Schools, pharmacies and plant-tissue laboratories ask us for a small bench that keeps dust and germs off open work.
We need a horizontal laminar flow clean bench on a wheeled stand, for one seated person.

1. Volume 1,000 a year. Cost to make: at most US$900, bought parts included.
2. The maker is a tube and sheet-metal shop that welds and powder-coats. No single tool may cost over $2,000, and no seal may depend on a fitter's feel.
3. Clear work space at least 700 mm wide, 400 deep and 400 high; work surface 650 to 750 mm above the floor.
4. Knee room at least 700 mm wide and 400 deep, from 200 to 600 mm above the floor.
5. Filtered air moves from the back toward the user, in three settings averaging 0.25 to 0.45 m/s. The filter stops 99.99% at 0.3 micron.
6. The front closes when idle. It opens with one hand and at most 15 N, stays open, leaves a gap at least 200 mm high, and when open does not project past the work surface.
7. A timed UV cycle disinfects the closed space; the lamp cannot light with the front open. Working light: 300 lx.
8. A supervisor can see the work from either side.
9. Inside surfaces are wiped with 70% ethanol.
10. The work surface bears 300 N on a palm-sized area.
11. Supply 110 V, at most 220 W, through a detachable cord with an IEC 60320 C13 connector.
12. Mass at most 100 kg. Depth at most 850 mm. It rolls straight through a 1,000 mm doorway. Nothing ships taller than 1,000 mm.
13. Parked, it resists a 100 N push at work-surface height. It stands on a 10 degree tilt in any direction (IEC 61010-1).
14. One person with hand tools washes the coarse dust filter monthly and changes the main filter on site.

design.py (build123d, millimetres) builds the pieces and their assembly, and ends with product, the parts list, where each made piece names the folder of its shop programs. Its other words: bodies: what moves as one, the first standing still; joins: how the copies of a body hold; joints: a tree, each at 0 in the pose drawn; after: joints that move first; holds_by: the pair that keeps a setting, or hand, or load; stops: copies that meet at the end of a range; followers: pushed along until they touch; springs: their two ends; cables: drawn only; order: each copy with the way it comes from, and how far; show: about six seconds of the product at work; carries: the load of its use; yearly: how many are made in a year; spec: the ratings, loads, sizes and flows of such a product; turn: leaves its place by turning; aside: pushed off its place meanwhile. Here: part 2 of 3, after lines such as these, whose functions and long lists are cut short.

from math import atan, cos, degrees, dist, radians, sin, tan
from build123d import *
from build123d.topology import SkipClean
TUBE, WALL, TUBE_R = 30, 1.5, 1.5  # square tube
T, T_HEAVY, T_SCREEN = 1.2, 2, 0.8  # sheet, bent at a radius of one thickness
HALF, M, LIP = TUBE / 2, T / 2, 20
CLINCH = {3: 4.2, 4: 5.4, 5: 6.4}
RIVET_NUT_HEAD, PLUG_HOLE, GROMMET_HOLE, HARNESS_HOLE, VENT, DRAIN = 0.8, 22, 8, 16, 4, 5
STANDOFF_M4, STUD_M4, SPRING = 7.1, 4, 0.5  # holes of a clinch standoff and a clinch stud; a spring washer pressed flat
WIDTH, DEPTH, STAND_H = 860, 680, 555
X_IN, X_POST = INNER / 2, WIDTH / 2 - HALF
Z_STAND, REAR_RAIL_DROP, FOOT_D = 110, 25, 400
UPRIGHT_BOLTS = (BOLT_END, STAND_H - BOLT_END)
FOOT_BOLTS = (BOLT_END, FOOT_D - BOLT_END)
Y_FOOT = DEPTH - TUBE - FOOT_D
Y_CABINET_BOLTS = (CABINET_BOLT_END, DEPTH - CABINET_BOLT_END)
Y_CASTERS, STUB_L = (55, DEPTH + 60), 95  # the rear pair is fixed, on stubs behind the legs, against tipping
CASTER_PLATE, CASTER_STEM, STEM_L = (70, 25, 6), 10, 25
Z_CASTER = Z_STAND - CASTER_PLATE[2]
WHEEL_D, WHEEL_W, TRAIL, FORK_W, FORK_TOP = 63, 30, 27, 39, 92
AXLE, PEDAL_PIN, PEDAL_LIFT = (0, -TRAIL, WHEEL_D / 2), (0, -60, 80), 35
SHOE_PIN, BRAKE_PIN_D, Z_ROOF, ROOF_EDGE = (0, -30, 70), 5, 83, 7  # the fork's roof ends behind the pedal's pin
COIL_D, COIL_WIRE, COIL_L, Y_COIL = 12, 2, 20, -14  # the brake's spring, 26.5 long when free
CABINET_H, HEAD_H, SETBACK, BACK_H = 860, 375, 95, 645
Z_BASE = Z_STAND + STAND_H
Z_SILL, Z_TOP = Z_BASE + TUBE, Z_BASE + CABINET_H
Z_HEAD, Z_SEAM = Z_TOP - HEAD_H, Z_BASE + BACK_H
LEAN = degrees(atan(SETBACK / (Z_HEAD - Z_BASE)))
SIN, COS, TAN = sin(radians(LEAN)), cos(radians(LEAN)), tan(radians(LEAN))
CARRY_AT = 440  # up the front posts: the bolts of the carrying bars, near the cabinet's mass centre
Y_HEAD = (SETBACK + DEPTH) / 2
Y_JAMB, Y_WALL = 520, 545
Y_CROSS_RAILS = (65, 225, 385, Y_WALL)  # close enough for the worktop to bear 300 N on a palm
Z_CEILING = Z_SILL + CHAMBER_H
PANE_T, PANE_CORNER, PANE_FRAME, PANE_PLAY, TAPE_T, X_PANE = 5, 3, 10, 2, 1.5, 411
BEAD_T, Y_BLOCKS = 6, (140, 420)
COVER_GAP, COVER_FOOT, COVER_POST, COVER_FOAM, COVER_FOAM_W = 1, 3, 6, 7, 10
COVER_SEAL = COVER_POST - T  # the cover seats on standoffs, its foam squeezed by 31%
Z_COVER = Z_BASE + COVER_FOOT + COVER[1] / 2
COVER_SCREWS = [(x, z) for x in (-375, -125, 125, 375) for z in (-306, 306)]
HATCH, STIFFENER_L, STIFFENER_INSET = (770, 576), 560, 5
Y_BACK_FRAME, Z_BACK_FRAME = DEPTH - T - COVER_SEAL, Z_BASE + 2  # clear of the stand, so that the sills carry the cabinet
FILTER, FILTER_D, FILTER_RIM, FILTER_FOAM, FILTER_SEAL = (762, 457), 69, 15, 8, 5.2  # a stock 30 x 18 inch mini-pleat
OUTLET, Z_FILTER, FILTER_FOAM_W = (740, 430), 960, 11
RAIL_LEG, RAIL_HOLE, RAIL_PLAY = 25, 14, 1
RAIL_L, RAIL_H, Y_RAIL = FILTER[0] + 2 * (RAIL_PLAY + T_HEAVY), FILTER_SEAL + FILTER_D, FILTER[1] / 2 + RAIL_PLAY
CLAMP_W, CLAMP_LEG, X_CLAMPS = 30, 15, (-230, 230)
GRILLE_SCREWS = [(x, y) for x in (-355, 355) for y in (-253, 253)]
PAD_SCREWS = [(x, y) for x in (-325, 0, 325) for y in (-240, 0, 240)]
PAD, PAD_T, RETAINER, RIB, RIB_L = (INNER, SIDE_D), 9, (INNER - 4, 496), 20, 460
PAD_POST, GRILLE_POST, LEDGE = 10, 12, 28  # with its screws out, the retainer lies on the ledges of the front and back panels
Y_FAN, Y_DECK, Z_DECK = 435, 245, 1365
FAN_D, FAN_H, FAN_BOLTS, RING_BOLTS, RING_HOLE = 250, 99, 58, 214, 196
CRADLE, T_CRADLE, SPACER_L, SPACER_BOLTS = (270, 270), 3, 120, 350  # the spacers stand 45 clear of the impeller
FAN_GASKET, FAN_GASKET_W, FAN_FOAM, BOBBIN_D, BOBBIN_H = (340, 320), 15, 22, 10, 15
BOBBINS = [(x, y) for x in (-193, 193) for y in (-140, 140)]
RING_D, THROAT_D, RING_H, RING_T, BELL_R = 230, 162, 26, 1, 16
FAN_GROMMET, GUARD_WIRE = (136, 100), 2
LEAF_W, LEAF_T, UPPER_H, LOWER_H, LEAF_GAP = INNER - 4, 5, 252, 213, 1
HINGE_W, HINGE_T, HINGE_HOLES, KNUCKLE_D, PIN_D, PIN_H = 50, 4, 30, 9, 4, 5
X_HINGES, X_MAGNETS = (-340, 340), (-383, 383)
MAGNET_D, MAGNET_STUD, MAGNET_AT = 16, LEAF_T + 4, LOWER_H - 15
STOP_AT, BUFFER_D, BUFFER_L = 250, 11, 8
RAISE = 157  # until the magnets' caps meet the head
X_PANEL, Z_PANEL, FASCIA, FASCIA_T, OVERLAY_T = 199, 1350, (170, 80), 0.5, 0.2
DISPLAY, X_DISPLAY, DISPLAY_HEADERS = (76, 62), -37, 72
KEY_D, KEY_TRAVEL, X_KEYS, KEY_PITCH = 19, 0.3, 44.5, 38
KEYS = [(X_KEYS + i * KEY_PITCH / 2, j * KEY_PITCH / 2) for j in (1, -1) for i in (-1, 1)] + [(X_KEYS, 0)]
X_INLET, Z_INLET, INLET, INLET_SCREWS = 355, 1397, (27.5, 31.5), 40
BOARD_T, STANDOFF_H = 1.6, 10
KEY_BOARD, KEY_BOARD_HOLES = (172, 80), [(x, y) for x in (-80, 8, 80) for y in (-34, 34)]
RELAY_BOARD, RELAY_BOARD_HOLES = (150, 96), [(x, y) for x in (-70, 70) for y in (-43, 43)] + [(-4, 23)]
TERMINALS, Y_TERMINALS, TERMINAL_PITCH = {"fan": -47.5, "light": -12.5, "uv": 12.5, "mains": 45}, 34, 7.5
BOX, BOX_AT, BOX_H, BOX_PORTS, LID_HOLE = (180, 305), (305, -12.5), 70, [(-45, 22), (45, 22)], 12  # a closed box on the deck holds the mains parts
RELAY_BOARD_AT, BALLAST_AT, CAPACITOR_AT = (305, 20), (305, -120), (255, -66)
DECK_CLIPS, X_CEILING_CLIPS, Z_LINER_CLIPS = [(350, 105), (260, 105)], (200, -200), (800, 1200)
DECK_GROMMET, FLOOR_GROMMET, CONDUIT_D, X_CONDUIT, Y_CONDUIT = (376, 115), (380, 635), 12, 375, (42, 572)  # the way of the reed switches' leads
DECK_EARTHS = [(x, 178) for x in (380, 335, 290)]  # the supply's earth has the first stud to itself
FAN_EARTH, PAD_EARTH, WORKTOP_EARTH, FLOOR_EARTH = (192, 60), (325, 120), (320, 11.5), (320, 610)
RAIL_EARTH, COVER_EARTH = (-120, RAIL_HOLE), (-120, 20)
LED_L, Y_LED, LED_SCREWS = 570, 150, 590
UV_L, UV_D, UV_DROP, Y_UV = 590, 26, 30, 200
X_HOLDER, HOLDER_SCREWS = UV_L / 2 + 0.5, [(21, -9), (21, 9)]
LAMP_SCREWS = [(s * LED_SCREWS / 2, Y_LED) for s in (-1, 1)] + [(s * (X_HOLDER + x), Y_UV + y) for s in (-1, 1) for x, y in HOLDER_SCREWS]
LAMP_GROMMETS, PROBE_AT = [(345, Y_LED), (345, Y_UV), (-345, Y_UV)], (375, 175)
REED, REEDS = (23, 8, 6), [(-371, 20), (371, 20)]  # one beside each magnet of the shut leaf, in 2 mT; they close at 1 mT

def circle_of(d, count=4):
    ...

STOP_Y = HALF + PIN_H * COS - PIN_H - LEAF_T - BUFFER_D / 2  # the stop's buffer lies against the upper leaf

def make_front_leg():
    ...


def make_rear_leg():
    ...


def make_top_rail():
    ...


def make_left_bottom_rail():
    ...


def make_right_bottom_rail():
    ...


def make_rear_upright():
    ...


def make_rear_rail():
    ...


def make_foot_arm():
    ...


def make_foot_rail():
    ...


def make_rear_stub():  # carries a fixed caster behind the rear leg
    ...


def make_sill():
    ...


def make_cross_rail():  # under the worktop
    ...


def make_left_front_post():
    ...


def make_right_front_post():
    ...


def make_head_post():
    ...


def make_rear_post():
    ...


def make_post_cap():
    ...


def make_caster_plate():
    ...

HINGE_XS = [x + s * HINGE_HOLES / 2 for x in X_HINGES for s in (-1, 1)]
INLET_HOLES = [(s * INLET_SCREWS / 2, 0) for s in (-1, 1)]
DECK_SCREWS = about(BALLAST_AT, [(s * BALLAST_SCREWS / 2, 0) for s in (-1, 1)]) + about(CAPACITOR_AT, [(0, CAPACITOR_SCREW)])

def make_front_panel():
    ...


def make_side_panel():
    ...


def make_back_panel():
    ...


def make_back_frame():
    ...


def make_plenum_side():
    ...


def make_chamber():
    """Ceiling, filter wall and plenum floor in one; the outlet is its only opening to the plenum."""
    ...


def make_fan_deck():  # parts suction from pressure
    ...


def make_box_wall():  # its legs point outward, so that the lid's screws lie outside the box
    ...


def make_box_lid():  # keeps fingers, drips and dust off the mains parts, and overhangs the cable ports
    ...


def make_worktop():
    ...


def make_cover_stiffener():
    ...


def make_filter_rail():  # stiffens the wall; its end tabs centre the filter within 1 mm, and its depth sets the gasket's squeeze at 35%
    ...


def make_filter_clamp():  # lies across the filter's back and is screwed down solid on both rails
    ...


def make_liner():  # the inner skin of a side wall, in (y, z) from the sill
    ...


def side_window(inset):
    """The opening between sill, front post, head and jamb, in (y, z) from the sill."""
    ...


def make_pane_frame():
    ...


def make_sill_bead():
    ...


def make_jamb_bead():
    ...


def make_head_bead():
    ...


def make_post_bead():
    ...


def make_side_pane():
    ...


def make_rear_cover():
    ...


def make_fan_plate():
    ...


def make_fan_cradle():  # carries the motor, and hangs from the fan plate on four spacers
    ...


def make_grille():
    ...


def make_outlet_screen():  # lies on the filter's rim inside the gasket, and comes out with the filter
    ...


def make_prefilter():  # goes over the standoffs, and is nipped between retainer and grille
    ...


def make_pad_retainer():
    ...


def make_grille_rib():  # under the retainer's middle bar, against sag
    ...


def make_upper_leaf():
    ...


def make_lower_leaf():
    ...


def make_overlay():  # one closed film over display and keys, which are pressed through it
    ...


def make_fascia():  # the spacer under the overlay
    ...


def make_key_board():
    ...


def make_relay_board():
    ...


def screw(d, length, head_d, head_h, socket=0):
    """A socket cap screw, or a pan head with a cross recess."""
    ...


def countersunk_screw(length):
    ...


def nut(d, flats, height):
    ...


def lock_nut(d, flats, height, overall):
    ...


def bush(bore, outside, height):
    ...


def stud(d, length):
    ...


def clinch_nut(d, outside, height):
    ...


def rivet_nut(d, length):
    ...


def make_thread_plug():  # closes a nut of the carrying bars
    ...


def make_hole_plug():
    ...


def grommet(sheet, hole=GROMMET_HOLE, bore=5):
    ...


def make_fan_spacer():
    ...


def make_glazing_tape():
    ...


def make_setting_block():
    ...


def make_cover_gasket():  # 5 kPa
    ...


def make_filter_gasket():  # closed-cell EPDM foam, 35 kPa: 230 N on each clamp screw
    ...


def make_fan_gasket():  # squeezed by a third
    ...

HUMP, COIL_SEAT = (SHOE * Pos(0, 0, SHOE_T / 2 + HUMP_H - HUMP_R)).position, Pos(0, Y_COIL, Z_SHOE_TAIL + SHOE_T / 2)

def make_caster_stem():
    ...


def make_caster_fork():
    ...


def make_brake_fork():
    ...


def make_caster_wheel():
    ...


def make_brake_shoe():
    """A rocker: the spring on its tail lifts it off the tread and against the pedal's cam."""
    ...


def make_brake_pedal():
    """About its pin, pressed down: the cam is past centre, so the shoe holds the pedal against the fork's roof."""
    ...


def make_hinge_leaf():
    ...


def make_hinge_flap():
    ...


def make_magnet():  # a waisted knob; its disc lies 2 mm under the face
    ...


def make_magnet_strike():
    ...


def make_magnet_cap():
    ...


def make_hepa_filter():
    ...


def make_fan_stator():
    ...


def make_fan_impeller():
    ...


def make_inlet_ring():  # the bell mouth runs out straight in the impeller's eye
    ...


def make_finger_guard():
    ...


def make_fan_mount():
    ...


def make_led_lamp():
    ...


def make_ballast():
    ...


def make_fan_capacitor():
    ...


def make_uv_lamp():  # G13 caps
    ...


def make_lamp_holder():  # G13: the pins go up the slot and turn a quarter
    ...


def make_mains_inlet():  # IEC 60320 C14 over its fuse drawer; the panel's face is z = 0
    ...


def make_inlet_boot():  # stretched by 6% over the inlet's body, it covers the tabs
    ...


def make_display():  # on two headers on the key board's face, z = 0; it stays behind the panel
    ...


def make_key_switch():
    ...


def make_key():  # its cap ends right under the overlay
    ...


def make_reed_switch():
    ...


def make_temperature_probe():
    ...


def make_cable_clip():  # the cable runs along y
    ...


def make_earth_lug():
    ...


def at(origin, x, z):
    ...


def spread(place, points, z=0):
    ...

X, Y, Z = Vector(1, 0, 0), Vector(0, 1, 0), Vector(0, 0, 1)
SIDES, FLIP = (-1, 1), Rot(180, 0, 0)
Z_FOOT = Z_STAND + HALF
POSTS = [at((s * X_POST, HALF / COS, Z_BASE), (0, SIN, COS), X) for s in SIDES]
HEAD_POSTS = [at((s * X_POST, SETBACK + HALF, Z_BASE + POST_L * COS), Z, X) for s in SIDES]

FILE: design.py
# Each bolt's z points out of its rivet nut, from the face where two tubes meet: rear frame, foot frame, cabinet
BOLTS = ([at((s * X_IN, DEPTH - HALF, Z_STAND + z), Y, -s * X) for s in SIDES for z in UPRIGHT_BOLTS]
         + [at((s * X_IN, Y_FOOT + y, Z_FOOT), Y, -s * X) for s in SIDES for y in FOOT_BOLTS]
         + [at((s * X_POST, y, Z_BASE), X, -Z) for s in SIDES for y in Y_CABINET_BOLTS])
CARRY_NUTS = [at((s * WIDTH / 2, y, Z_BASE + CARRY_AT * COS), Z, s * X) for y in (HALF / COS + CARRY_AT * SIN, DEPTH - HALF) for s in SIDES]
CASTERS = [Pos(s * X_POST, y, 0) for y in Y_CASTERS for s in SIDES]
AXLES = [p * Pos(0, -trail, WHEEL_D / 2) for p, trail in zip(CASTERS, (TRAIL, TRAIL, 0, 0))]
STOPS = [post * Pos(STOP_AT, STOP_Y, -s * HALF) * Rot(90 + 90 * s, 0, 0) for post, s in zip(POSTS, SIDES)]
WINDOWS = [lambda x, t, s=s: at((s * (X_PANE + x + t / 2) - t / 2, 0, Z_SILL), Y, X) for s in SIDES]
BEADS = [at((*a, 0), Vector(b) - Vector(a), Z) for corners in [side_window(0)] for a, b in zip(corners, corners[1:] + corners[:1])]
GLAZED = [window(T + TAPE_T + PANE_T, BEAD_T) for window in WINDOWS]
TOP, DECK, CEILING = Pos(0, Y_HEAD, Z_TOP), Pos(0, Y_FAN, Z_DECK), Pos(0, 0, Z_CEILING)
FAN_TOP = DECK * Pos(0, 0, BOBBIN_H + T_HEAVY)
MOTOR = DECK * Pos(0, 0, BOBBIN_H - SPACER_L)
BOX_WALLS = [DECK * Pos(*BOX_AT) * Rot(0, 0, angle) * Pos(0, BOX[1] / 2) for angle in (180, 0)]
PORTS = [wall * at((x, 0, z), X, Y) for wall in BOX_WALLS for x, z in BOX_PORTS]  # z points out: lamps, key board, fan, mains
LID_SCREWS = [wall * Pos(0, LID_HOLE, BOX_H) for wall in BOX_WALLS]
PLENUM_GROMMETS = [Pos(*FLOOR_GROMMET, Z_SILL), DECK * Pos(*DECK_GROMMET, -T)]
BACK = at((0, DEPTH, Z_COVER), -X, Y)
FILTER_WALL = at((0, Y_WALL + T, Z_FILTER), -X, Y)
RAILS = [FILTER_WALL * Rot(0, 0, angle) * Pos(0, Y_RAIL) for angle in (0, 180)]
CLAMP_SCREWS = [place for rail in RAILS for place in spread(rail, [(x, RAIL_HOLE) for x in X_CLAMPS], RAIL_H)]
STIFFENERS = [BACK * Rot(0, 0, 90 * k) * Pos(0, HATCH[1 - k % 2] / 2 - STIFFENER_INSET, -T) * FLIP for k in range(4)]
PANEL = at((X_PANEL, SETBACK, Z_PANEL), X, -Y)
KEY_FACE = PANEL * Pos(0, 0, -STANDOFF_H)
RELAYS = DECK * Pos(*RELAY_BOARD_AT, STANDOFF_H - T)
INLET_FACE = at((X_INLET, DEPTH, Z_INLET), -X, Y)
HOLDERS = [CEILING * Pos(s * X_HOLDER, Y_UV) * Rot(0, 0, 90 - 90 * s) for s in SIDES]
TOP_PIN = Pos(0, SETBACK - PIN_H, Z_HEAD)
UPPER = TOP_PIN * Rot(90 - LEAN, 0, 0)
MIDDLE = UPPER * Pos(0, -UPPER_H) * Rot(0, 0, 180)
LOWER = UPPER * Pos(0, -UPPER_H) * FLIP
HEAD_FACE = TOP_PIN * Rot(90, 0, 180)
HINGE_ROW = [(x, -HINGE_HOLES / 2) for x in HINGE_XS]
LEAF_SCREWS = [place for row in (UPPER, MIDDLE, LOWER) for place in spread(row, HINGE_ROW)]
MAGNETS = [place for row in (MIDDLE, LOWER) for place in spread(row, [(x, -MAGNET_AT) for x in X_MAGNETS])]
LEAF_BACK = Pos(0, 0, -PIN_H - LEAF_T)
# M4 clinch nuts, from the face of the sheet that the screw enters
M4_SEATS = [p * FLIP for p in spread(CEILING, LAMP_SCREWS)] + spread(DECK, DECK_SCREWS + BOBBINS) + LID_SCREWS
# The faces that screws bear on, through spring washers
FAN_SCREWS = spread(FAN_TOP, circle_of(RING_BOLTS), RING_T + GUARD_WIRE)
SPACER_SCREWS = [p * FLIP for p in spread(MOTOR, circle_of(SPACER_BOLTS), -T_CRADLE)] + spread(FAN_TOP, circle_of(SPACER_BOLTS))
MOTOR_SCREWS, UNIT_SCREWS = [p * FLIP for p in spread(MOTOR, circle_of(FAN_BOLTS), -T_CRADLE)], spread(DECK, DECK_SCREWS, 2)
# Earth studs, from the face that the lug lies on, with their sheet: three on the deck, then plenum floor, fan, pad retainer, worktop, filter rail and rear cover
EARTHS = [*[(p, T) for p in spread(DECK, DECK_EARTHS)], (at((*FLOOR_EARTH, Z_SILL), Y, -Z), T), (FAN_TOP * Pos(*FAN_EARTH), T_HEAVY), (TOP * Pos(*PAD_EARTH, -T - PAD_POST) * FLIP, T),
          (Pos(*WORKTOP_EARTH, Z_BASE + 2 * T) * Rot(0, 0, 180), T), (RAILS[1] * Pos(*RAIL_EARTH, RAIL_H), T_HEAVY), (STIFFENERS[0] * at((COVER_EARTH[0], T, COVER_EARTH[1]), X, Y), T)]
ARM = MOTOR * Rot(0, 0, 36)  # the fan's leads run this way under the impeller, and are tied up the spacer beside it
CLIPS = [*[ARM * at((r, 0, 0), -Y, Z) for r in (70, 140)], *[p * Rot(0, 0, 180) for p in spread(DECK, DECK_CLIPS)],
         *[at((X_IN, FLOOR_GROMMET[1], z), -Y, -X) for z in Z_LINER_CLIPS], *[CEILING * at((x, Y_UV, T), Y, Z) for x in X_CEILING_CLIPS]]

if __name__ == "__main__":
    caster_plate, rear_leg, front_leg, top_rail, rear_stub = make_caster_plate(), make_rear_leg(), make_front_leg(), make_top_rail(), make_rear_stub()
    upright, rear_rail, foot_arm, sill, cross_rail = make_rear_upright(), make_rear_rail(), make_foot_arm(), make_sill(), make_cross_rail()
    rear_post, cap, liner, side_panel, plenum_side = make_rear_post(), make_post_cap(), make_liner(), make_side_panel(), make_plenum_side()
    pane_frame, tape, pane, stiffener = make_pane_frame(), make_glazing_tape(), make_side_pane(), make_cover_stiffener()
    rail, clamp, clip, lug = make_filter_rail(), make_filter_clamp(), make_cable_clip(), make_earth_lug()
    stem, caster_fork, brake_fork, wheel, pedal = make_caster_stem(), make_caster_fork(), make_brake_fork(), make_caster_wheel(), make_brake_pedal()
    shoe, brake_spring = make_brake_shoe(), bush(COIL_D - 2 * COIL_WIRE, COIL_D, COIL_L)
    hinge_leaf, hinge_flap, hinge_pin, magnet, magnet_cap = make_hinge_leaf(), make_hinge_flap(), stud(PIN_D, HINGE_W), make_magnet(), make_magnet_cap()
    plug, thread_plug, mount, holder, switch, key = make_hole_plug(), make_thread_plug(), make_fan_mount(), make_lamp_holder(), make_key_switch(), make_key()
    bolt, bolt_washer, bolt_nut, stop, stop_nut = screw(8, 20, 13, 8, 6), bush(8.4, 16, 1.6), rivet_nut(8, 16), screw(5, 20, 9.5, 2.75, 3), rivet_nut(5, 12)
    m4x6, m4x8, m4x10, m5x10 = screw(4, 6, 8, 3.1), screw(4, 8, 8, 3.1), screw(4, 10, 8, 3.1), screw(5, 10, 9.5, 3.7)
    screw_m3, head_screw, leaf_screw = screw(3, 8, 5.6, 2.4), countersunk_screw(8), countersunk_screw(18)
    nut_m4, lock_m4, lock_m5, washer_m5 = nut(4, 7, 3.2), lock_nut(4, 7, 3.2, 5), lock_nut(5, 8, 4.7, 6.2), bush(5.3, 15, 1.2)
    spring_m4, spring_m5, spring_m8, spring_m10 = bush(4.3, 9, SPRING), bush(5.3, 10, SPRING), bush(8.4, 16, SPRING), bush(10.5, 20, SPRING)
    caster_nut, cover_post, earth_stud = rivet_nut(CASTER_STEM, 24), bush(4, STANDOFF_M4, COVER_POST), stud(4, 8)
    clinch_m3, clinch_m4, clinch_m5 = clinch_nut(3, 6.3, 1.5), clinch_nut(4, 7.9, 2), clinch_nut(5, 8.7, 2)
    standoff, pad_post, grille_post = bush(3, CLINCH[3], STANDOFF_H), bush(3, CLINCH[3], PAD_POST), bush(4, STANDOFF_M4, GRILLE_POST)
    sheet_grommet, box_grommet, box_wall, head_post, reed = grommet(T), grommet(T, HARNESS_HOLE, 9), make_box_wall(), make_head_post(), make_reed_switch()
    sill_bead, jamb_bead, head_bead, post_bead, block = make_sill_bead(), make_jamb_bead(), make_head_bead(), make_post_bead(), make_setting_block()
    spacer, m6x12, spring_m6, strike, buffer = make_fan_spacer(), screw(6, 12, 12, 4.6), bush(6.4, 12, SPRING), make_magnet_strike(), bush(5, BUFFER_D, BUFFER_L)
    assembly = Compound(children=[
        at((-X_POST, 0, Z_FOOT), Y, X) * make_left_bottom_rail(),  # Left bottom rail-1
        at((X_POST, 0, Z_FOOT), Y, X) * make_right_bottom_rail(),  # Right bottom rail-1
        *[at((s * X_POST, HALF, Z_BASE), -Z, X) * front_leg for s in SIDES],  # Front leg
        *[at((s * X_POST, DEPTH - HALF, z), -s * Z, -s * X) * rear_leg for s, z in zip(SIDES, (Z_STAND, Z_BASE))],  # Rear leg
        *[at((s * X_POST, DEPTH, Z_BASE - HALF), -Y, X) * top_rail for s in SIDES],  # Top rail
        *[at(p.position + Z_CASTER * Z, Y, -Z) * caster_plate for p in CASTERS],  # Caster plate
        *[at((s * X_POST, DEPTH, Z_FOOT), Y, X) * rear_stub for s in SIDES],  # Rear stub
        *[at((s * (X_IN - HALF), DEPTH - HALF, Z_STAND), Z, -s * Y) * upright for s in SIDES],  # Rear upright
        *[Pos(-X_IN, DEPTH - HALF, z) * rear_rail for z in (Z_FOOT, Z_BASE - REAR_RAIL_DROP - HALF)],  # Rear rail
        Pos(-X_IN, Y_FOOT + HALF, Z_FOOT) * make_foot_rail(),  # Foot rail-1
        *[at((s * (X_IN - HALF), Y_FOOT, Z_FOOT), Y, s * Z) * foot_arm for s in SIDES],  # Foot arm
        *[p * bolt_nut for p in BOLTS + CARRY_NUTS],  # Rivet nut M8
        *[p * Pos(0, 0, WALL) * bolt_washer for p in BOLTS],  # Washer M8
        *[p * Pos(0, 0, WALL + 1.6) * spring_m8 for p in BOLTS],  # Spring washer M8
        *[p * Pos(0, 0, WALL + 1.6 + SPRING) * bolt for p in BOLTS],  # Bolt
        *[p * Pos(0, 0, TUBE) * plug for p in BOLTS],  # Hole plug
        *[p * thread_plug for p in CARRY_NUTS],  # Thread plug
        *[p * Pos(0, 0, Z_CASTER) * FLIP * caster_nut for p in CASTERS],  # Rivet nut M10
        *[p * Pos(0, 0, Z_CASTER) * FLIP * spring_m10 for p in CASTERS],  # Spring washer M10
        *[p * stem for p in CASTERS],  # Caster stem
        *[p * brake_fork for p in CASTERS[:2]],  # Brake fork
        *[p * caster_fork for p in CASTERS[2:]],  # Caster fork
        *[p * Rot(0, 90, 0) * wheel for p in AXLES],  # Caster wheel
        *[p * Pos(PEDAL_PIN) * pedal for p in CASTERS[:2]],  # Brake pedal
        *[p * shoe for p in CASTERS[:2]],  # Brake shoe
        *[p * COIL_SEAT * brake_spring for p in CASTERS[:2]],  # Brake spring
        *[at((s * X_POST, 0, Z_BASE + HALF), Y, X) * sill for s in SIDES],  # Sill
        *[Pos(-X_IN, y, Z_BASE + HALF) * cross_rail for y in Y_CROSS_RAILS],  # Cross rail
        POSTS[0] * make_left_front_post(),  # Left front post-1
        POSTS[1] * make_right_front_post(),  # Right front post-1
        *[p * head_post for p in HEAD_POSTS],  # Head post
        *[at((s * X_POST, DEPTH - HALF, Z_BASE), Z, s * X) * rear_post for s in SIDES],  # Rear post
        *[p * cap for p in [Pos(s * X_POST, y, Z_TOP - T) for y in (SETBACK + HALF, DEPTH - HALF) for s in SIDES] + [at((s * X_POST, DEPTH + STUB_L, Z_FOOT), X, Y) for s in SIDES]],  # Post cap
        *[at((s * (X_IN + M) - M, 0, Z_SILL), Y, X) * liner for s in SIDES],  # Liner
        *[Pos(s * WIDTH / 2, Y_HEAD, Z_HEAD) * Rot(0, 0, s * 90) * side_panel for s in SIDES],  # Side panel
        *[at((s * WIDTH / 2, Y_JAMB, (Z_SILL + Z_HEAD) / 2), -s * Z, Y) * plenum_side for s in SIDES],  # Plenum side
        Pos(0, SETBACK, Z_HEAD) * make_front_panel(),  # Front panel-1
        Pos(0, DEPTH, Z_SEAM) * Rot(0, 0, 180) * make_back_panel(),  # Back panel-1
        Pos(0, Y_BACK_FRAME, Z_BACK_FRAME) * Rot(0, 0, 180) * make_back_frame(),  # Back frame-1
        Pos(0, Y_WALL, Z_SILL) * make_chamber(),  # Chamber-1
        FILTER_WALL * Pos(0, 0, FILTER_SEAL - T_SCREEN) * make_outlet_screen(),  # Outlet screen-1
        DECK * make_fan_deck(),  # Fan deck-1
        *[p * box_wall for p in BOX_WALLS],  # Box wall
        DECK * Pos(*BOX_AT, BOX_H) * Rot(0, 0, 90) * make_box_lid(),  # Box lid-1
        *[p * Pos(0, 0, T + SPRING) * m4x8 for p in LID_SCREWS],  # Lid screw
        *[p * box_grommet for p in PORTS],  # Box grommet
        Pos(0, 0, Z_SILL) * make_worktop(),  # Worktop-1
        *[window(0, T) * pane_frame for window in WINDOWS],  # Pane frame
        *[window(T, TAPE_T) * tape for window in WINDOWS],  # Glazing tape
        *[window(T + TAPE_T, PANE_T) * pane for window in WINDOWS],  # Side pane
        *[window(T + TAPE_T, PANE_T) * Pos(y, PANE_PLAY / 2) * block for window in WINDOWS for y in Y_BLOCKS],  # Setting block
        *[p * BEADS[0] * sill_bead for p in GLAZED],  # Sill bead
        *[p * BEADS[1] * jamb_bead for p in GLAZED],  # Jamb bead
        *[p * BEADS[2] * head_bead for p in GLAZED],  # Head bead
        *[p * BEADS[3] * post_bead for p in GLAZED],  # Post bead
        FILTER_WALL * make_filter_gasket(),  # Filter gasket-1
        FILTER_WALL * Pos(0, 0, FILTER_SEAL) * make_hepa_filter(),  # HEPA filter-1
        *[p * rail for p in RAILS],  # Filter rail
        *[p * Pos(0, 0, -T_HEAVY) * FLIP * clinch_m5 for p in CLAMP_SCREWS],  # Clamp nut
        *[at((x + CLAMP_W / 2, Y_WALL + T + RAIL_H, Z_FILTER), Z, -X) * clamp for x in X_CLAMPS],  # Filter clamp
        *[p * Pos(0, 0, T_HEAVY) * spring_m5 for p in CLAMP_SCREWS],  # Spring washer M5
        *[p * Pos(0, 0, T_HEAVY + SPRING) * m5x10 for p in CLAMP_SCREWS],  # Clamp screw
        BACK * Pos(0, 0, -T - (COVER_SEAL + COVER_FOAM) / 2) * make_cover_gasket(),  # Cover gasket-1
        BACK * Pos(0, 0, -T) * make_rear_cover(),  # Rear cover-1
        *[p * stiffener for p in STIFFENERS],  # Cover stiffener
        *[p * cover_post for p in spread(BACK, COVER_SCREWS, -T - COVER_POST)],  # Cover standoff
        *[p * m4x8 for p in spread(BACK, COVER_SCREWS)],  # Cover screw
        TOP * Pos(0, 0, -T) * make_grille(),  # Grille-1
        TOP * Pos(0, 0, -T - PAD_T) * make_prefilter(),  # Prefilter-1
        TOP * Pos(0, 0, -T - PAD_POST) * make_pad_retainer(),  # Pad retainer-1
        TOP * at((-LIP / 2, 0, -T - PAD_POST), Y, -Z) * make_grille_rib(),  # Grille rib-1
        *[p * pad_post for p in spread(TOP, PAD_SCREWS, -T - PAD_POST)],  # Pad standoff
        *[p * screw_m3 for p in spread(TOP, PAD_SCREWS)],  # Pad screw
        *[p * grille_post for p in spread(TOP, GRILLE_SCREWS, -T - GRILLE_POST)],  # Grille standoff
        *[p * m4x8 for p in spread(TOP, GRILLE_SCREWS)],  # Grille screw
        *[p * Pos(0, 0, -T) * FLIP * clinch_m4 for p in M4_SEATS],  # Clinch nut M4
        DECK * Pos(0, 0, (BOBBIN_H - FAN_FOAM) / 2) * make_fan_gasket(),  # Fan gasket-1
        *[p * mount for p in spread(DECK, BOBBINS)],  # Fan mount
        FAN_TOP * Pos(0, 0, -T_HEAVY) * make_fan_plate(),  # Fan plate-1
        MOTOR * Pos(0, 0, -T_CRADLE) * make_fan_cradle(),  # Fan cradle-1
        *[p * spacer for p in spread(MOTOR, circle_of(SPACER_BOLTS))],  # Fan spacer
        *[p * spring_m6 for p in SPACER_SCREWS],  # Spring washer M6
        *[p * Pos(0, 0, SPRING) * m6x12 for p in SPACER_SCREWS],  # Spacer screw
        MOTOR * make_fan_stator(),  # Fan motor-1
        MOTOR * make_fan_impeller(),  # Fan impeller-1
        *[p * Pos(0, 0, SPRING) * m4x10 for p in MOTOR_SCREWS],  # Motor screw
        FAN_TOP * make_inlet_ring(),  # Inlet ring-1
        FAN_TOP * Pos(0, 0, RING_T) * make_finger_guard(),  # Finger guard-1
        *[p * FLIP * clinch_m4 for p in spread(FAN_TOP, circle_of(RING_BOLTS), -T_HEAVY)],  # Fan nut
        *[p * Pos(0, 0, SPRING) * m4x8 for p in FAN_SCREWS],  # Fan screw
        *[p * spring_m4 for p in FAN_SCREWS + MOTOR_SCREWS + UNIT_SCREWS + [p * Pos(0, 0, T) for p in LID_SCREWS]],  # Spring washer M4
        *[p * lock_m4 for p in spread(FAN_TOP, BOBBINS)],  # Mount nut
        FAN_TOP * Pos(*FAN_GROMMET, -T_HEAVY) * grommet(T_HEAVY, HARNESS_HOLE, 9),  # Fan grommet-1
        CEILING * Pos(0, Y_LED) * FLIP * make_led_lamp(),  # LED lamp-1
        *[p * holder for p in HOLDERS],  # Lamp holder
        CEILING * Pos(0, Y_UV, -UV_DROP) * make_uv_lamp(),  # UV lamp-1
        *[p * FLIP * m4x6 for p in spread(CEILING, LAMP_SCREWS, -2)],  # Lamp screw
        *[p * sheet_grommet for p in spread(CEILING, LAMP_GROMMETS)],  # Lamp grommet
        CEILING * Pos(*PROBE_AT) * make_temperature_probe(),  # Temperature probe-1
        *[p * reed for p in spread(Pos(0, 0, Z_SILL), REEDS)],  # Reed switch
        at((X_CONDUIT, Y_CONDUIT[0], Z_BASE + HALF), X, Y) * bush(CONDUIT_D - 2, CONDUIT_D, Y_CONDUIT[1] - Y_CONDUIT[0]),  # Conduit-1
        *[p * sheet_grommet for p in PLENUM_GROMMETS],  # Plenum grommet
        DECK * Pos(*BALLAST_AT) * make_ballast(),  # Ballast-1
        DECK * Pos(*CAPACITOR_AT) * make_fan_capacitor(),  # Fan capacitor-1
        *[p * Pos(0, 0, SPRING) * m4x6 for p in UNIT_SCREWS],  # Deck screw
        *[p * Pos(0, 0, -sheet) * earth_stud for p, sheet in EARTHS],  # Earth stud
        *[p * lug for p, _ in EARTHS],  # Earth lug

        *[p * Pos(0, 0, 0.8) * spring_m4 for p, _ in EARTHS],  # Earth washer
        *[p * Pos(0, 0, 0.8 + SPRING) * nut_m4 for p, _ in EARTHS],  # Earth nut
        *[p * clip for p in CLIPS],  # Cable clip
        RELAYS * make_relay_board(),  # Relay board-1
        KEY_FACE * FLIP * make_key_board(),  # Key board-1
        *[p * standoff for p in spread(RELAYS, RELAY_BOARD_HOLES, -STANDOFF_H) + spread(PANEL * FLIP, KEY_BOARD_HOLES)],  # Board standoff
        *[p * screw_m3 for p in spread(RELAYS, RELAY_BOARD_HOLES, BOARD_T) + spread(KEY_FACE * FLIP, KEY_BOARD_HOLES, BOARD_T)],  # Board screw
        KEY_FACE * Pos(X_DISPLAY, 0) * make_display(),  # Display-1
        *[p * switch for p in spread(KEY_FACE, KEYS)],  # Key switch
        *[p * key for p in spread(KEY_FACE, KEYS[:4])],  # Blue key
        KEY_FACE * Pos(*KEYS[4]) * key,  # Red key-1
        PANEL * make_fascia(),  # Fascia-1
        PANEL * Pos(0, 0, FASCIA_T) * make_overlay(),  # Overlay-1
        INLET_FACE * make_mains_inlet(),  # Mains inlet-1
        INLET_FACE * Pos(0, 0, -T) * make_inlet_boot(),  # Inlet boot-1
        *[p * FLIP * clinch_m3 for p in spread(INLET_FACE, INLET_HOLES, -T)],  # Inlet nut
        *[p * screw_m3 for p in spread(INLET_FACE, INLET_HOLES, 3)],  # Inlet screw
        *[p * stop_nut for p in STOPS],  # Rivet nut M5
        *[p * buffer for p in STOPS],  # Stop buffer
        *[p * Pos(0, 0, BUFFER_L) * stop for p in STOPS],  # Stop screw
        UPPER * LEAF_BACK * make_upper_leaf(),  # Upper leaf-1
        LOWER * LEAF_BACK * make_lower_leaf(),  # Lower leaf-1
        *[row * Pos(x, 0) * hinge_leaf for row in (HEAD_FACE, MIDDLE) for x in X_HINGES],  # Hinge leaf
        *[row * Pos(-x, 0) * hinge_flap for row in (UPPER, LOWER) for x in X_HINGES],  # Hinge flap
        *[row * Pos(x - HINGE_W / 2, 0) * Rot(0, 90, 0) * hinge_pin for row in (HEAD_FACE, MIDDLE) for x in X_HINGES],  # Hinge pin
        *[p * FLIP * clinch_m5 for p in spread(HEAD_FACE, HINGE_ROW, -PIN_H - T)],  # Hinge nut
        *[p * head_screw for p in spread(HEAD_FACE, HINGE_ROW, HINGE_T - PIN_H)],  # Hinge screw
        *[p * Pos(0, 0, HINGE_T - PIN_H) * leaf_screw for p in LEAF_SCREWS],  # Leaf screw
        *[p * LEAF_BACK * FLIP * washer_m5 for p in LEAF_SCREWS],  # Leaf washer
        *[p * LEAF_BACK * FLIP * Pos(0, 0, 1.2) * lock_m5 for p in LEAF_SCREWS],  # Leaf nut
        *[p * Pos(0, 0, -PIN_H) * strike for p in MAGNETS[:2]],  # Magnet strike
        *[p * Pos(0, 0, -PIN_H) * magnet for p in MAGNETS[2:]],  # Magnet
        *[p * LEAF_BACK * FLIP * magnet_cap for p in MAGNETS],  # Magnet cap
    ])

WHITE, STEEL, BRIGHT, FOAM = "#e4e4e4 paint", "zinc steel", "stainless steel", "#d8d8d8 foam"
CASTER = "caster 63 mm, stem M10 x 25, 70 kg, rear pair fixed, front pair swivelling, brake on the front pair with a compression spring of 30 N/mm, free length 26.5"
HINGE = "butt hinge 50 x 50, stainless"
FAN = "backward-curved centrifugal fan 250 mm, external rotor, 110 V 160 W, three speeds, thermal cut-out"
KEY = "tact switch 12 x 12 with round cap, 2.5 N"


def made(material, finish, *names):
    return {name: {"folder": name.lower().replace(" ", "_"), "material": material, "finish": finish} for name in names}


def bought(name, finish, grams, *threads, **more):
    """threads: (male, d, pitch, from, to)"""
    return {"bought": name, "finish": finish, "grams": grams, "threads": [dict(zip(("male", "d", "pitch", "from", "to"), t)) for t in threads], **more}


def each(name, *numbers):
    """each("Pin", 3) is Pin-1 to Pin-3, each("Pin", 2, 3) is Pin-2 and Pin-3."""
    return [f"{name}-{k}" for k in range(numbers[0] if len(numbers) > 1 else 1, numbers[-1] + 1)]


def listed(names):
    return [names] if isinstance(names, str) else names


def join(kind, first, *others):
    return [[a, b, kind] for a in listed(first) for other in others for b in listed(other)]


def pairs(kind, first, second):
    return [[a, b, kind] for a, b in zip(first, second)]


def put(names, *moves):
    """The moves lead from the place outward."""
    if len(moves) == 1:
        return {"put": listed(names), "from": moves[0].normalized(), "travel": moves[0].length}
    return {"put": listed(names), **({"path": moves} if moves else {})}


def group(name, *steps):
    return {"group": name, "steps": steps}


def rivet_nuts(d, length, grams, grip):
    return bought(f"countersunk rivet nut M{d}", STEEL, grams, (False, d, {5: 0.8, 8: 1.25, 10: 1.5}[d], [0, 0, -grip], [0, 0, -length]))


def earthed(first, last, *moves):
    return [put(each(name, first, last), *moves) for name in ("Earth lug", "Earth washer", "Earth nut")]


def side_frame(k, rail, inward):
    nuts = each("Rivet nut M8", 2 * k - 1, 2 * k) + each("Rivet nut M8", 2 * k + 3, 2 * k + 4)
    return group(f"side frame {k}", put(rail), put(f"Front leg-{k}", -60 * Y), put(f"Rear leg-{k}", 60 * Y), put(f"Top rail-{k}", 60 * Z),
                 put(f"Rear stub-{k}", 60 * Y), put(f"Post cap-{k + 4}", 30 * Y),
                 put([f"Caster plate-{k}", f"Caster plate-{k + 2}"], -30 * Z), put(nuts, 30 * inward),
                 *[put([f"{name} M10-{k}", f"{name} M10-{k + 2}"], -30 * Z) for name in ("Rivet nut", "Spring washer")],
                 put([f"Caster stem-{k}", f"Brake fork-{k}", f"Caster wheel-{k}", f"Brake pedal-{k}", f"Brake shoe-{k}", f"Brake spring-{k}"], -40 * Z),
                 put([f"Caster stem-{k + 2}", f"Caster fork-{k}", f"Caster wheel-{k + 2}"], -40 * Z))


def bolted(first, last, way):
    return [put(each(name, first, last), 60 * way) for name in ("Washer M8", "Spring washer M8", "Bolt", "Hole plug")]


def side_wall(k, post):
    return group(f"side wall {k}", put(f"Sill-{k}"), put(f"Rear post-{k}", 60 * Y), put(post, -160 * Y), put(f"Head post-{k}", 400 * Z),
                 put([f"Post cap-{k}", f"Post cap-{k + 2}"], 20 * Z), put(f"Liner-{k}", SIDES[k - 1] * 60 * X))


def glazed(k):
    out = SIDES[k - 1] * 60 * X
    return [put(names, out) for names in (f"Glazing tape-{k}", each("Setting block", 2 * k - 1, 2 * k), f"Side pane-{k}",
                                          [f"Sill bead-{k}", f"Head bead-{k}"], [f"Jamb bead-{k}", f"Post bead-{k}"])]


def hinges(first, last):
    return [name for part in ("Hinge leaf", "Hinge flap", "Hinge pin") for name in each(part, first, last)]


def nutted(first, last, way):
    return [put(each(name, first, last), 20 * way) for name in ("Leaf washer", "Leaf nut")]


def cable(d, colour, *points):
    points = [p.position if isinstance(p, Location) else Vector(p) for p in points]
    ways = [(points[min(k + 1, len(points) - 1)] - points[max(k - 1, 0)]).normalized() for k in range(len(points))]
    return {"d": d, "finish": colour + " plastic", "through": [["frame", p, way] for p, way in zip(points, ways)]}


def terminal(name, pole=0.0):
    """From a screw terminal of the relay board outward."""
    return [RELAYS * Pos(TERMINALS[name] + pole * TERMINAL_PITCH, Y_TERMINALS + y, z) for y, z in ((0, BOARD_T + 2), (22, 5))]


def through(place, *depths):
    return [place * Pos(0, 0, z) for z in depths]


def clipped(k, x=0.0, y=0.0):
    return spread(CLIPS[k - 1], [(x, -10), (x, 10)], 6 + y)


def port(k, x=0.0, y=0.0):
    """Out of the box through one of its grommets."""
    return through(PORTS[k] * Pos(x, y), -10, 10, 30)


def from_motor(angle, x, y):
    """A lead leaves the motor's base at this angle to the clips, and runs into the box at x, y from the middle of the bundle."""
    return [ARM * Rot(0, 0, angle) * Pos(37, 0, 8), *clipped(1, x, y), *clipped(2, x, y), *through(FAN_TOP * Pos(*FAN_GROMMET) * Pos(x, y), -90, -10, 10, 30),
            DECK * Pos(200 + x, 170 + y, 45), *reversed(port(2, x, y)), *clipped(4, x, y)]


def from_lug(k):
    return [EARTHS[k - 1][0] * Pos(-x, 0, z) for x, z in ((18, 2), (35, 8))]


def bond(first, last, *way):
    return cable(2.5, "green", *from_lug(first), *way, *reversed(from_lug(last)))


def inlet_pin(x, y):
    """From a tab of the inlet out of its boot."""
    return [INLET_FACE * Pos(x, y, -28), *through(INLET_FACE * Pos(x / 4, (y - 4.5) / 2), -38, -48)]


def reed_lead(k, pole):
    x, y = REEDS[k]
    inward = -SIDES[k] * X
    return [Vector(x, y + pole, Z_SILL - REED[2] / 2) + inward * (REED[0] / 2 + run) for run in (0, 8)] + [Vector(x, 36 + pole, Z_BASE + 20) + 30 * inward]


def conduit(x, z):
    return [(X_CONDUIT + x, y, Z_BASE + HALF + z) for y in (Y_CONDUIT[0] - 4, Y_CONDUIT[0] + 20, Y_CONDUIT[1] - 20, Y_CONDUIT[1] + 10)]


OUT = Vector(0, -COS, SIN)
TO_LAMPS = [through(CEILING * Pos(x, y), 175, 60, 8, -6) for x, y in LAMP_GROMMETS]
BALLAST_END = [DECK * Pos(BALLAST_AT[0], BALLAST_AT[1] + y, 12) for y in (20, 35, -20, -30)]
BOTTOM_RAILS, FRONT_POSTS = ["Left bottom rail-1", "Right bottom rail-1"], ["Left front post-1", "Right front post-1"]
FORKS, KEY_NAMES = each("Brake fork", 2), each("Blue key", 4) + ["Red key-1"]

product = {
    "name": "Horizontal laminar flow clean bench, 34 inch",
    "yearly": 1000,
    "pieces": {
        **made("mild steel S235", WHITE, "Left bottom rail", "Right bottom rail", "Front leg", "Rear leg", "Top rail", "Rear upright", "Rear rail", "Foot rail",
               "Foot arm", "Rear stub", "Sill", "Cross rail", "Left front post", "Right front post", "Head post", "Rear post", "Caster plate"),
        **made("steel DC01", WHITE, "Post cap", "Liner", "Side panel", "Plenum side", "Front panel", "Back panel", "Back frame", "Chamber", "Outlet screen", "Fan deck",
               "Filter rail", "Box wall", "Pane frame", "Rear cover", "Cover stiffener", "Grille", "Pad retainer", "Grille rib"),
        **made("steel DC01", STEEL, "Filter clamp", "Fan plate", "Fan cradle", "Box lid"),
        **made("stainless steel 304", BRIGHT, "Worktop"),
        **made("acrylic", "clear", "Upper leaf", "Lower leaf"),  # routed, so free of heat stress; washed with soapy water, not ethanol
        **made("soda-lime glass", "clear", "Side pane"),
        **made("PVC", "#e4e4e4 plastic", "Sill bead", "Jamb bead", "Head bead", "Post bead"),
        **made("felt", "#8a8a8a felt", "Prefilter"),  # washable polyester fleece
        **made("PET", "#8c8798 plastic", "Fascia"), **made("PET", "clear", "Overlay"),
        **made("FR4", "green plastic", "Key board", "Relay board"),
        **{name: {"bought": size} for name, size in {
            "Bolt": "ISO4762 M8x20", "Washer M8": "ISO7089 M8", **{f"Spring washer M{d}": f"DIN137 M{d}" for d in (4, 5, 6, 8, 10)},
            "Clamp screw": "ISO7045 M5x10", "Clamp nut": "CLINCH M5", "Cover screw": "ISO7045 M4x8", "Cover standoff": "STANDOFF M4x6",
            "Grille screw": "ISO7045 M4x8", "Grille standoff": "STANDOFF M4x12", "Lid screw": "ISO7045 M4x8", "Lamp screw": "ISO7045 M4x6", "Deck screw": "ISO7045 M4x6", "Clinch nut M4": "CLINCH M4",
            "Motor screw": "ISO7045 M4x10", "Spacer screw": "ISO7045 M6x12", "Fan screw": "ISO7045 M4x8", "Fan nut": "CLINCH M4", "Mount nut": "ISO10511 M4",
            "Earth stud": "STUD M4x8", "Earth washer": "DIN137 M4", "Earth nut": "ISO4032 M4",  # the worktop's stud is of hardened stainless steel
            "Pad standoff": "STANDOFF M3x10", "Pad screw": "ISO7045 M3x8", "Board standoff": "STANDOFF M3x10", "Board screw": "ISO7045 M3x8", "Inlet nut": "CLINCH M3",
            "Inlet screw": "ISO7045 M3x8", "Hinge nut": "CLINCH M5", "Leaf nut": "ISO7040 M5"}.items()},
        "Leaf screw": {"bought": "ISO10642 M5x18", "finish": BRIGHT},
        "Leaf washer": bought("large nylon washer 5.3 x 15 x 1.2", "white plastic", 0.2, material="PA6"),
        "Hinge screw": {"bought": "ISO10642 M5x8", "finish": BRIGHT}, "Stop screw": {"bought": "ISO7380 M5x20", "finish": BRIGHT},  # both with a nylon locking patch
        "Rivet nut M5": rivet_nuts(5, 12, 2, 4), "Rivet nut M8": rivet_nuts(8, 16, 5, 5), "Rivet nut M10": rivet_nuts(CASTER_STEM, 24, 10, 10),
        "Stop buffer": bought("hard rubber spacer 11 x 8 for M5", "#d8d8d8 rubber", 1, material="rubber"),
        "Hole plug": bought("snap-in hole plug 22 mm", "black plastic", 1, material="LDPE"),
        "Thread plug": bought("push-in plug for an M8 thread", "black plastic", 0.5, material="LDPE"),
        "Caster stem": bought(CASTER, "chrome", 70, (True, CASTER_STEM, 1.5, [0, 0, Z_CASTER - SPRING], [0, 0, Z_CASTER - SPRING + STEM_L])),
        "Brake fork": bought(CASTER, "chrome", 170), "Caster fork": bought(CASTER, "chrome", 150),
        "Caster wheel": bought(CASTER, "#a3141e plastic", 80, material="rubber PU"),
        "Brake pedal": bought(CASTER, "chrome", 45), "Brake shoe": bought(CASTER, STEEL, 45), "Brake spring": bought(CASTER, STEEL, 6, material="spring steel"),
        "Hinge leaf": bought(HINGE, BRIGHT, 35), "Hinge flap": bought(HINGE, BRIGHT, 32), "Hinge pin": bought(HINGE, BRIGHT, 5),
        "Magnet": bought("neodymium magnet 12 x 3 in a brass knob, M4 stud with locking patch, 5 N on its strike", "chrome", 11,
                         (True, 4, 0.7, [0, 0, 0], [0, 0, -MAGNET_STUD])),  # no steel pot, so that its field reaches the reed switch
        "Magnet strike": bought("steel strike disc 16 x 2, M4 stud with locking patch", "chrome", 4, (True, 4, 0.7, [0, 0, 0], [0, 0, -MAGNET_STUD])),
        "Magnet cap": bought("round cap nut M4, 16 mm", "chrome", 7, (False, 4, 0.7, [0, 0, 0], [0, 0, 5])),
        "HEPA filter": bought("HEPA filter H14, mini-pleat 762 x 457 x 69, 110 Pa at 0.45 m/s", "white plastic", 3500),  # glass-fibre pleats in an aluminium frame
        "Filter gasket": bought("closed-cell EPDM foam gasket 11 x 8, sold fitted to the filter", FOAM, 30, material="foam"),
        "Cover gasket": bought("self-adhesive soft EPDM foam strip 10 x 7", FOAM, 20, material="foam"),
        "Fan gasket": bought("self-adhesive film-clad soft foam strip 15 x 22, 20 N a metre", FOAM, 15, material="foam"),
        "Glazing tape": bought("double-sided foam glazing tape 8 x 1.5", FOAM, 5, material="foam"),
        "Setting block": bought("glazing setting block 40 x 5 x 2", "#d8d8d8 rubber", 0.5, material="rubber EPDM"),
        "Inlet ring": bought("the fan maker's inlet ring for the 250 mm impeller, galvanised", STEEL, 230),
        "Fan spacer": bought("hexagon steel spacer M6 x 120, 10 across flats", STEEL, 75, (False, 6, 1, [0, 0, 0], [0, 0, 15]), (False, 6, 1, [0, 0, SPACER_L], [0, 0, SPACER_L - 15])),
        "Fan motor": bought(FAN, "black paint", 400, *[(False, 4, 0.7, [x, y, 0], [x, y, 10]) for x, y in circle_of(FAN_BOLTS)]),
        "Fan impeller": bought(FAN, "black plastic", 2200),
        "Finger guard": bought("wire finger guard for a 250 mm fan", STEEL, 110),
        "Fan mount": bought("rubber bobbin mount 10 x 15 with M4 studs, 12 N/mm", "black rubber", 4, (True, 4, 0.7, [0, 0, 0], [0, 0, -10]), (True, 4, 0.7, [0, 0, BOBBIN_H], [0, 0, BOBBIN_H + 10])),
        "Fan capacitor": bought("motor capacitor CBB61 12 uF 250 V", "black plastic", 50),
        **{name: bought("sealing grommet for an 8 mm hole", "black rubber", 0.3, material="rubber") for name in ("Lamp grommet", "Plenum grommet")},
        **{name: bought("sealing grommet for a 16 mm hole, bore 9", "black rubber", 1, material="rubber") for name in ("Fan grommet", "Box grommet")},
        "Conduit": bought("PVC cable sleeve 12 x 1", "grey plastic", 25, material="PVC"),
        "Inlet boot": bought("insulating boot for a fused C14 inlet", "black rubber", 8, material="rubber"),
        "LED lamp": bought("LED batten lamp 570 mm, 110 V 9 W", "white plastic", 130),
        "UV lamp": bought("germicidal UV lamp T8 G13, 590 mm, 18 W", "clear", 110, material="glass"),
        "Lamp holder": bought("lamp holder G13", "white plastic", 12),
        "Ballast": bought("electronic ballast 110 V for one 18 W tube", "white plastic", 120),
        "Mains inlet": bought("mains inlet IEC 60320 C14 with fuse 5 x 20, T4 A", "black plastic", 20),
        "Cable clip": bought("self-adhesive cable clip 16 x 16", "white plastic", 1, material="PA6"),
        "Earth lug": bought("ring terminal M4", "brass", 1),
        "Reed switch": bought("reed switch 7 to 10 AT, self-adhesive, 0.5 A", "white plastic", 2),
        "Temperature probe": bought("NTC temperature sensor 10k in a snap-in rubber body", "black rubber", 2, material="rubber"),
        "Display": bought("TFT display module 3.8 inch, SPI, 5 V 0.5 W", "black plastic", 45),
        "Key switch": bought(KEY, "black plastic", 1), "Blue key": bought(KEY, "#3f9be0 plastic", 1), "Red key": bought(KEY, "#e2401c plastic", 1),
    },
    "bodies": {
        "frame": ["Chamber-1"],
        "upper leaf": ["Upper leaf-1", *each("Hinge flap", 2), *each("Hinge leaf", 3, 4), *each("Hinge pin", 3, 4), *each("Leaf screw", 8), *each("Leaf washer", 8),
                       *each("Leaf nut", 8), *each("Magnet strike", 2), *each("Magnet cap", 2)],
        "lower leaf": ["Lower leaf-1", *each("Hinge flap", 3, 4), *each("Leaf screw", 9, 12), *each("Leaf washer", 9, 12), *each("Leaf nut", 9, 12),
                       *each("Magnet", 2), *each("Magnet cap", 3, 4)],
        "impeller": ["Fan impeller-1"],
        **{f"fork {k}": [name] for k, name in enumerate(FORKS, 1)},
        **{f"wheel {k}": [f"Caster wheel-{k}"] for k in range(1, 5)},
        **{f"pedal {k}": [f"Brake pedal-{k}"] for k in (1, 2)},
        **{f"shoe {k}": [f"Brake shoe-{k}"] for k in (1, 2)},
        **{f"key {k}": [name] for k, name in enumerate(KEY_NAMES, 1)},
    },
    "joins": [
        # MIG seams on the tubes, ground flush
        *[j for name in ("Front leg", "Rear leg") for rails in (BOTTOM_RAILS, each("Top rail", 2)) for j in pairs("weld", each(name, 2), rails)],
        *pairs("weld", each("Caster plate", 4) + each("Rear stub", 2) + each("Post cap", 5, 6), BOTTOM_RAILS + each("Rear stub", 2) + each("Rear leg", 2) + each("Rear stub", 2)), *join("weld", each("Rear rail", 2), each("Rear upright", 2)), *join("weld", "Foot rail-1", each("Foot arm", 2)),
        *join("weld", each("Cross rail", 4), each("Sill", 2)), *[j for name in ("Sill", "Head post") for j in pairs("weld", each(name, 2), FRONT_POSTS)],
        *pairs("weld", each("Post cap", 4), each("Head post", 2) + each("Rear post", 2)), *pairs("weld", each("Sill", 2), each("Rear post", 2)),
        # TIG stitches on the sheet; every seam of plenum and work space is caulked after coating, and the beads are left out
        *[j for sheet, others in {"Liner": ("Sill", "Rear post", "Head post", "Side panel", "Plenum side"), "Side panel": ("Head post", "Rear post", "Plenum side"),
                                  "Plenum side": ("Sill", "Rear post"), "Pane frame": ("Sill", "Side panel", "Plenum side")}.items()
          for other in others for j in pairs("weld", each(sheet, 2), each(other, 2))],
        *pairs("weld", each("Pane frame", 2), FRONT_POSTS), *join("weld", "Front panel-1", each("Head post", 2)),
        *join("weld", ["Back panel-1", "Back frame-1"], each("Rear post", 2)), *join("weld", "Fan deck-1", each("Liner", 2)),
        *join("weld", "Chamber-1", "Fan deck-1", "Front panel-1", "Back frame-1"), *join("weld", "Back panel-1", "Fan deck-1", "Back frame-1"),
        # spot welds; the chamber's flanges lie on weld-through sealant, and the notches at their corners are welded shut
        *join("weld", "Chamber-1", each("Liner", 2), each("Filter rail", 2)), *join("weld", "Rear cover-1", each("Cover stiffener", 4)),
        *join("weld", "Pad retainer-1", "Grille rib-1"), *join("weld", "Fan deck-1", each("Box wall", 2)),
        # rivet nuts and plugs go in after coating
        *pairs("crimp", each("Rivet nut M8", 12), [name for name in each("Rear leg", 2) + BOTTOM_RAILS + each("Sill", 2) for _ in SIDES]),
        *pairs("crimp", each("Rivet nut M8", 13, 16), FRONT_POSTS + each("Rear post", 2)), *pairs("press", each("Thread plug", 4), each("Rivet nut M8", 13, 16)),
        *pairs("crimp", each("Caster fork", 2), each("Caster stem", 3, 4)),  # the fixed casters come so
        *pairs("crimp", each("Rivet nut M5", 2), FRONT_POSTS), *pairs("crimp", each("Rivet nut M10", 4), each("Caster plate", 4)),
        *pairs("snap", each("Hole plug", 12), [name for kind in ("Rear upright", "Foot arm", "Top rail") for name in each(kind, 2) for _ in SIDES]),
        # self-clinching nuts, standoffs and studs
        *join("press", "Back frame-1", each("Cover standoff", 8)), *join("press", "Chamber-1", each("Clinch nut M4", 6), "Earth stud-4"),
        *pairs("press", each("Grille standoff", 4), 2 * ["Front panel-1", "Back panel-1"]), *pairs("press", each("Clinch nut M4", 14, 15), each("Box wall", 2)),
        *join("press", "Fan deck-1", each("Clinch nut M4", 7, 13), each("Board standoff", 5), each("Earth stud", 3)),
        *join("press", "Front panel-1", each("Hinge nut", 4), each("Board standoff", 6, 11)), *join("press", "Back panel-1", each("Inlet nut", 2)),
        *join("press", "Fan plate-1", each("Fan nut", 4)), *join("press", "Pad retainer-1", each("Pad standoff", 9)),
        *join("press", "Filter rail-1", each("Clamp nut", 2)), *join("press", "Filter rail-2", each("Clamp nut", 3, 4)),
        *pairs("press", each("Earth stud", 5, 9), ["Fan plate-1", "Pad retainer-1", "Worktop-1", "Filter rail-2", "Cover stiffener-1"]),
        *join("snap", "Chamber-1", each("Lamp grommet", 3), "Temperature probe-1", "Plenum grommet-1"), *join("snap", "Fan plate-1", "Fan grommet-1"), *join("snap", "Fan deck-1", "Plenum grommet-2"),
        *join("snap", "Box wall-1", each("Box grommet", 2)), *join("snap", "Box wall-2", each("Box grommet", 3, 4)), *join("press", "Inlet boot-1", "Mains inlet-1"),
        # in sealant; the panes stand on setting blocks between their welded frames and the beads
        *join("glue", "Outlet screen-1", "HEPA filter-1"), *join("glue", "Conduit-1", each("Cross rail", 4)),
        *[j for name, reveal in (("Sill bead", each("Sill", 2)), ("Jamb bead", each("Plenum side", 2)), ("Head bead", each("Side panel", 2)), ("Post bead", FRONT_POSTS))
          for j in pairs("glue", 2 * each(name, 2), reveal + each("Side pane", 2))],
        *join("glue", "Sill-1", each("Setting block", 2)), *join("glue", "Sill-2", each("Setting block", 3, 4)),
        *join("glue", "Worktop-1", each("Cross rail", 4)),  # its edges are caulked too
        # self-adhesive pieces
        *join("glue", "Worktop-1", each("Reed switch", 2)), *join("glue", "Fascia-1", "Front panel-1", "Overlay-1"),
        *pairs("glue", each("Cable clip", 8), 2 * ["Fan cradle-1"] + 2 * ["Fan deck-1"] + 2 * ["Liner-2"] + 2 * ["Chamber-1"]),
        *pairs("glue", 2 * each("Glazing tape", 2), each("Pane frame", 2) + each("Side pane", 2)),
        *pairs("glue", ["Filter gasket-1", "Cover gasket-1", "Fan gasket-1"], ["HEPA filter-1", "Rear cover-1", "Fan plate-1"]),
        *join("snap", "UV lamp-1", each("Lamp holder", 2)),  # a quarter turn between sprung contacts
        *join("solder", "Key board-1", "Display-1", each("Key switch", 5)),
    ],
    "joints": [
        {"name": "raise", "type": "hinge", "on": "frame", "moves": "upper leaf", "at": TOP_PIN.position, "axis": -X, "range": [0, RAISE], "holds_by": "hand"},  # it has no stay
        {"name": "fold", "type": "hinge", "on": "upper leaf", "moves": "lower leaf", "at": LOWER.position, "axis": X, "range": [0, 180], "holds_by": ["Magnet strike-1", "Magnet-2"]},
        {"name": "fan", "type": "hinge", "on": "frame", "moves": "impeller", "at": MOTOR.position, "axis": -Z},
        *[{"name": f"swivel {k}", "type": "hinge", "on": "frame", "moves": f"fork {k}", "at": p.position, "axis": Z} for k, p in enumerate(CASTERS[:2], 1)],
        *[{"name": f"wheel {k}", "type": "hinge", "on": f"fork {k}" if k < 3 else "frame", "moves": f"wheel {k}", "at": p.position, "axis": p.x_axis.direction,
           **({"after": {f"brake {k}": PEDAL_LIFT}} if k < 3 else {})} for k, p in enumerate(AXLES, 1)],
        *[{"name": f"brake {k}", "type": "hinge", "on": f"fork {k}", "moves": f"pedal {k}", "at": (p * Pos(PEDAL_PIN)).position, "axis": -X, "range": [0, PEDAL_LIFT],
           "holds_by": [f"Brake shoe-{k}", f"Brake pedal-{k}"]} for k, p in enumerate(CASTERS[:2], 1)],
        *[{"name": f"shoe {k}", "type": "hinge", "on": f"fork {k}", "moves": f"shoe {k}", "at": (p * Pos(SHOE_PIN)).position, "axis": -X, "range": [-2, 12]}
          for k, p in enumerate(CASTERS[:2], 1)],
        *[{"name": f"key {k}", "type": "slide", "on": "frame", "moves": f"key {k}", "at": (PANEL * Pos(*KEYS[k - 1])).position, "axis": Y, "range": [0, KEY_TRAVEL],
           "holds_by": [name, f"Key switch-{k}"]} for k, name in enumerate(KEY_NAMES, 1)],  # a key keeps no setting: its switch's dome returns it
    ],
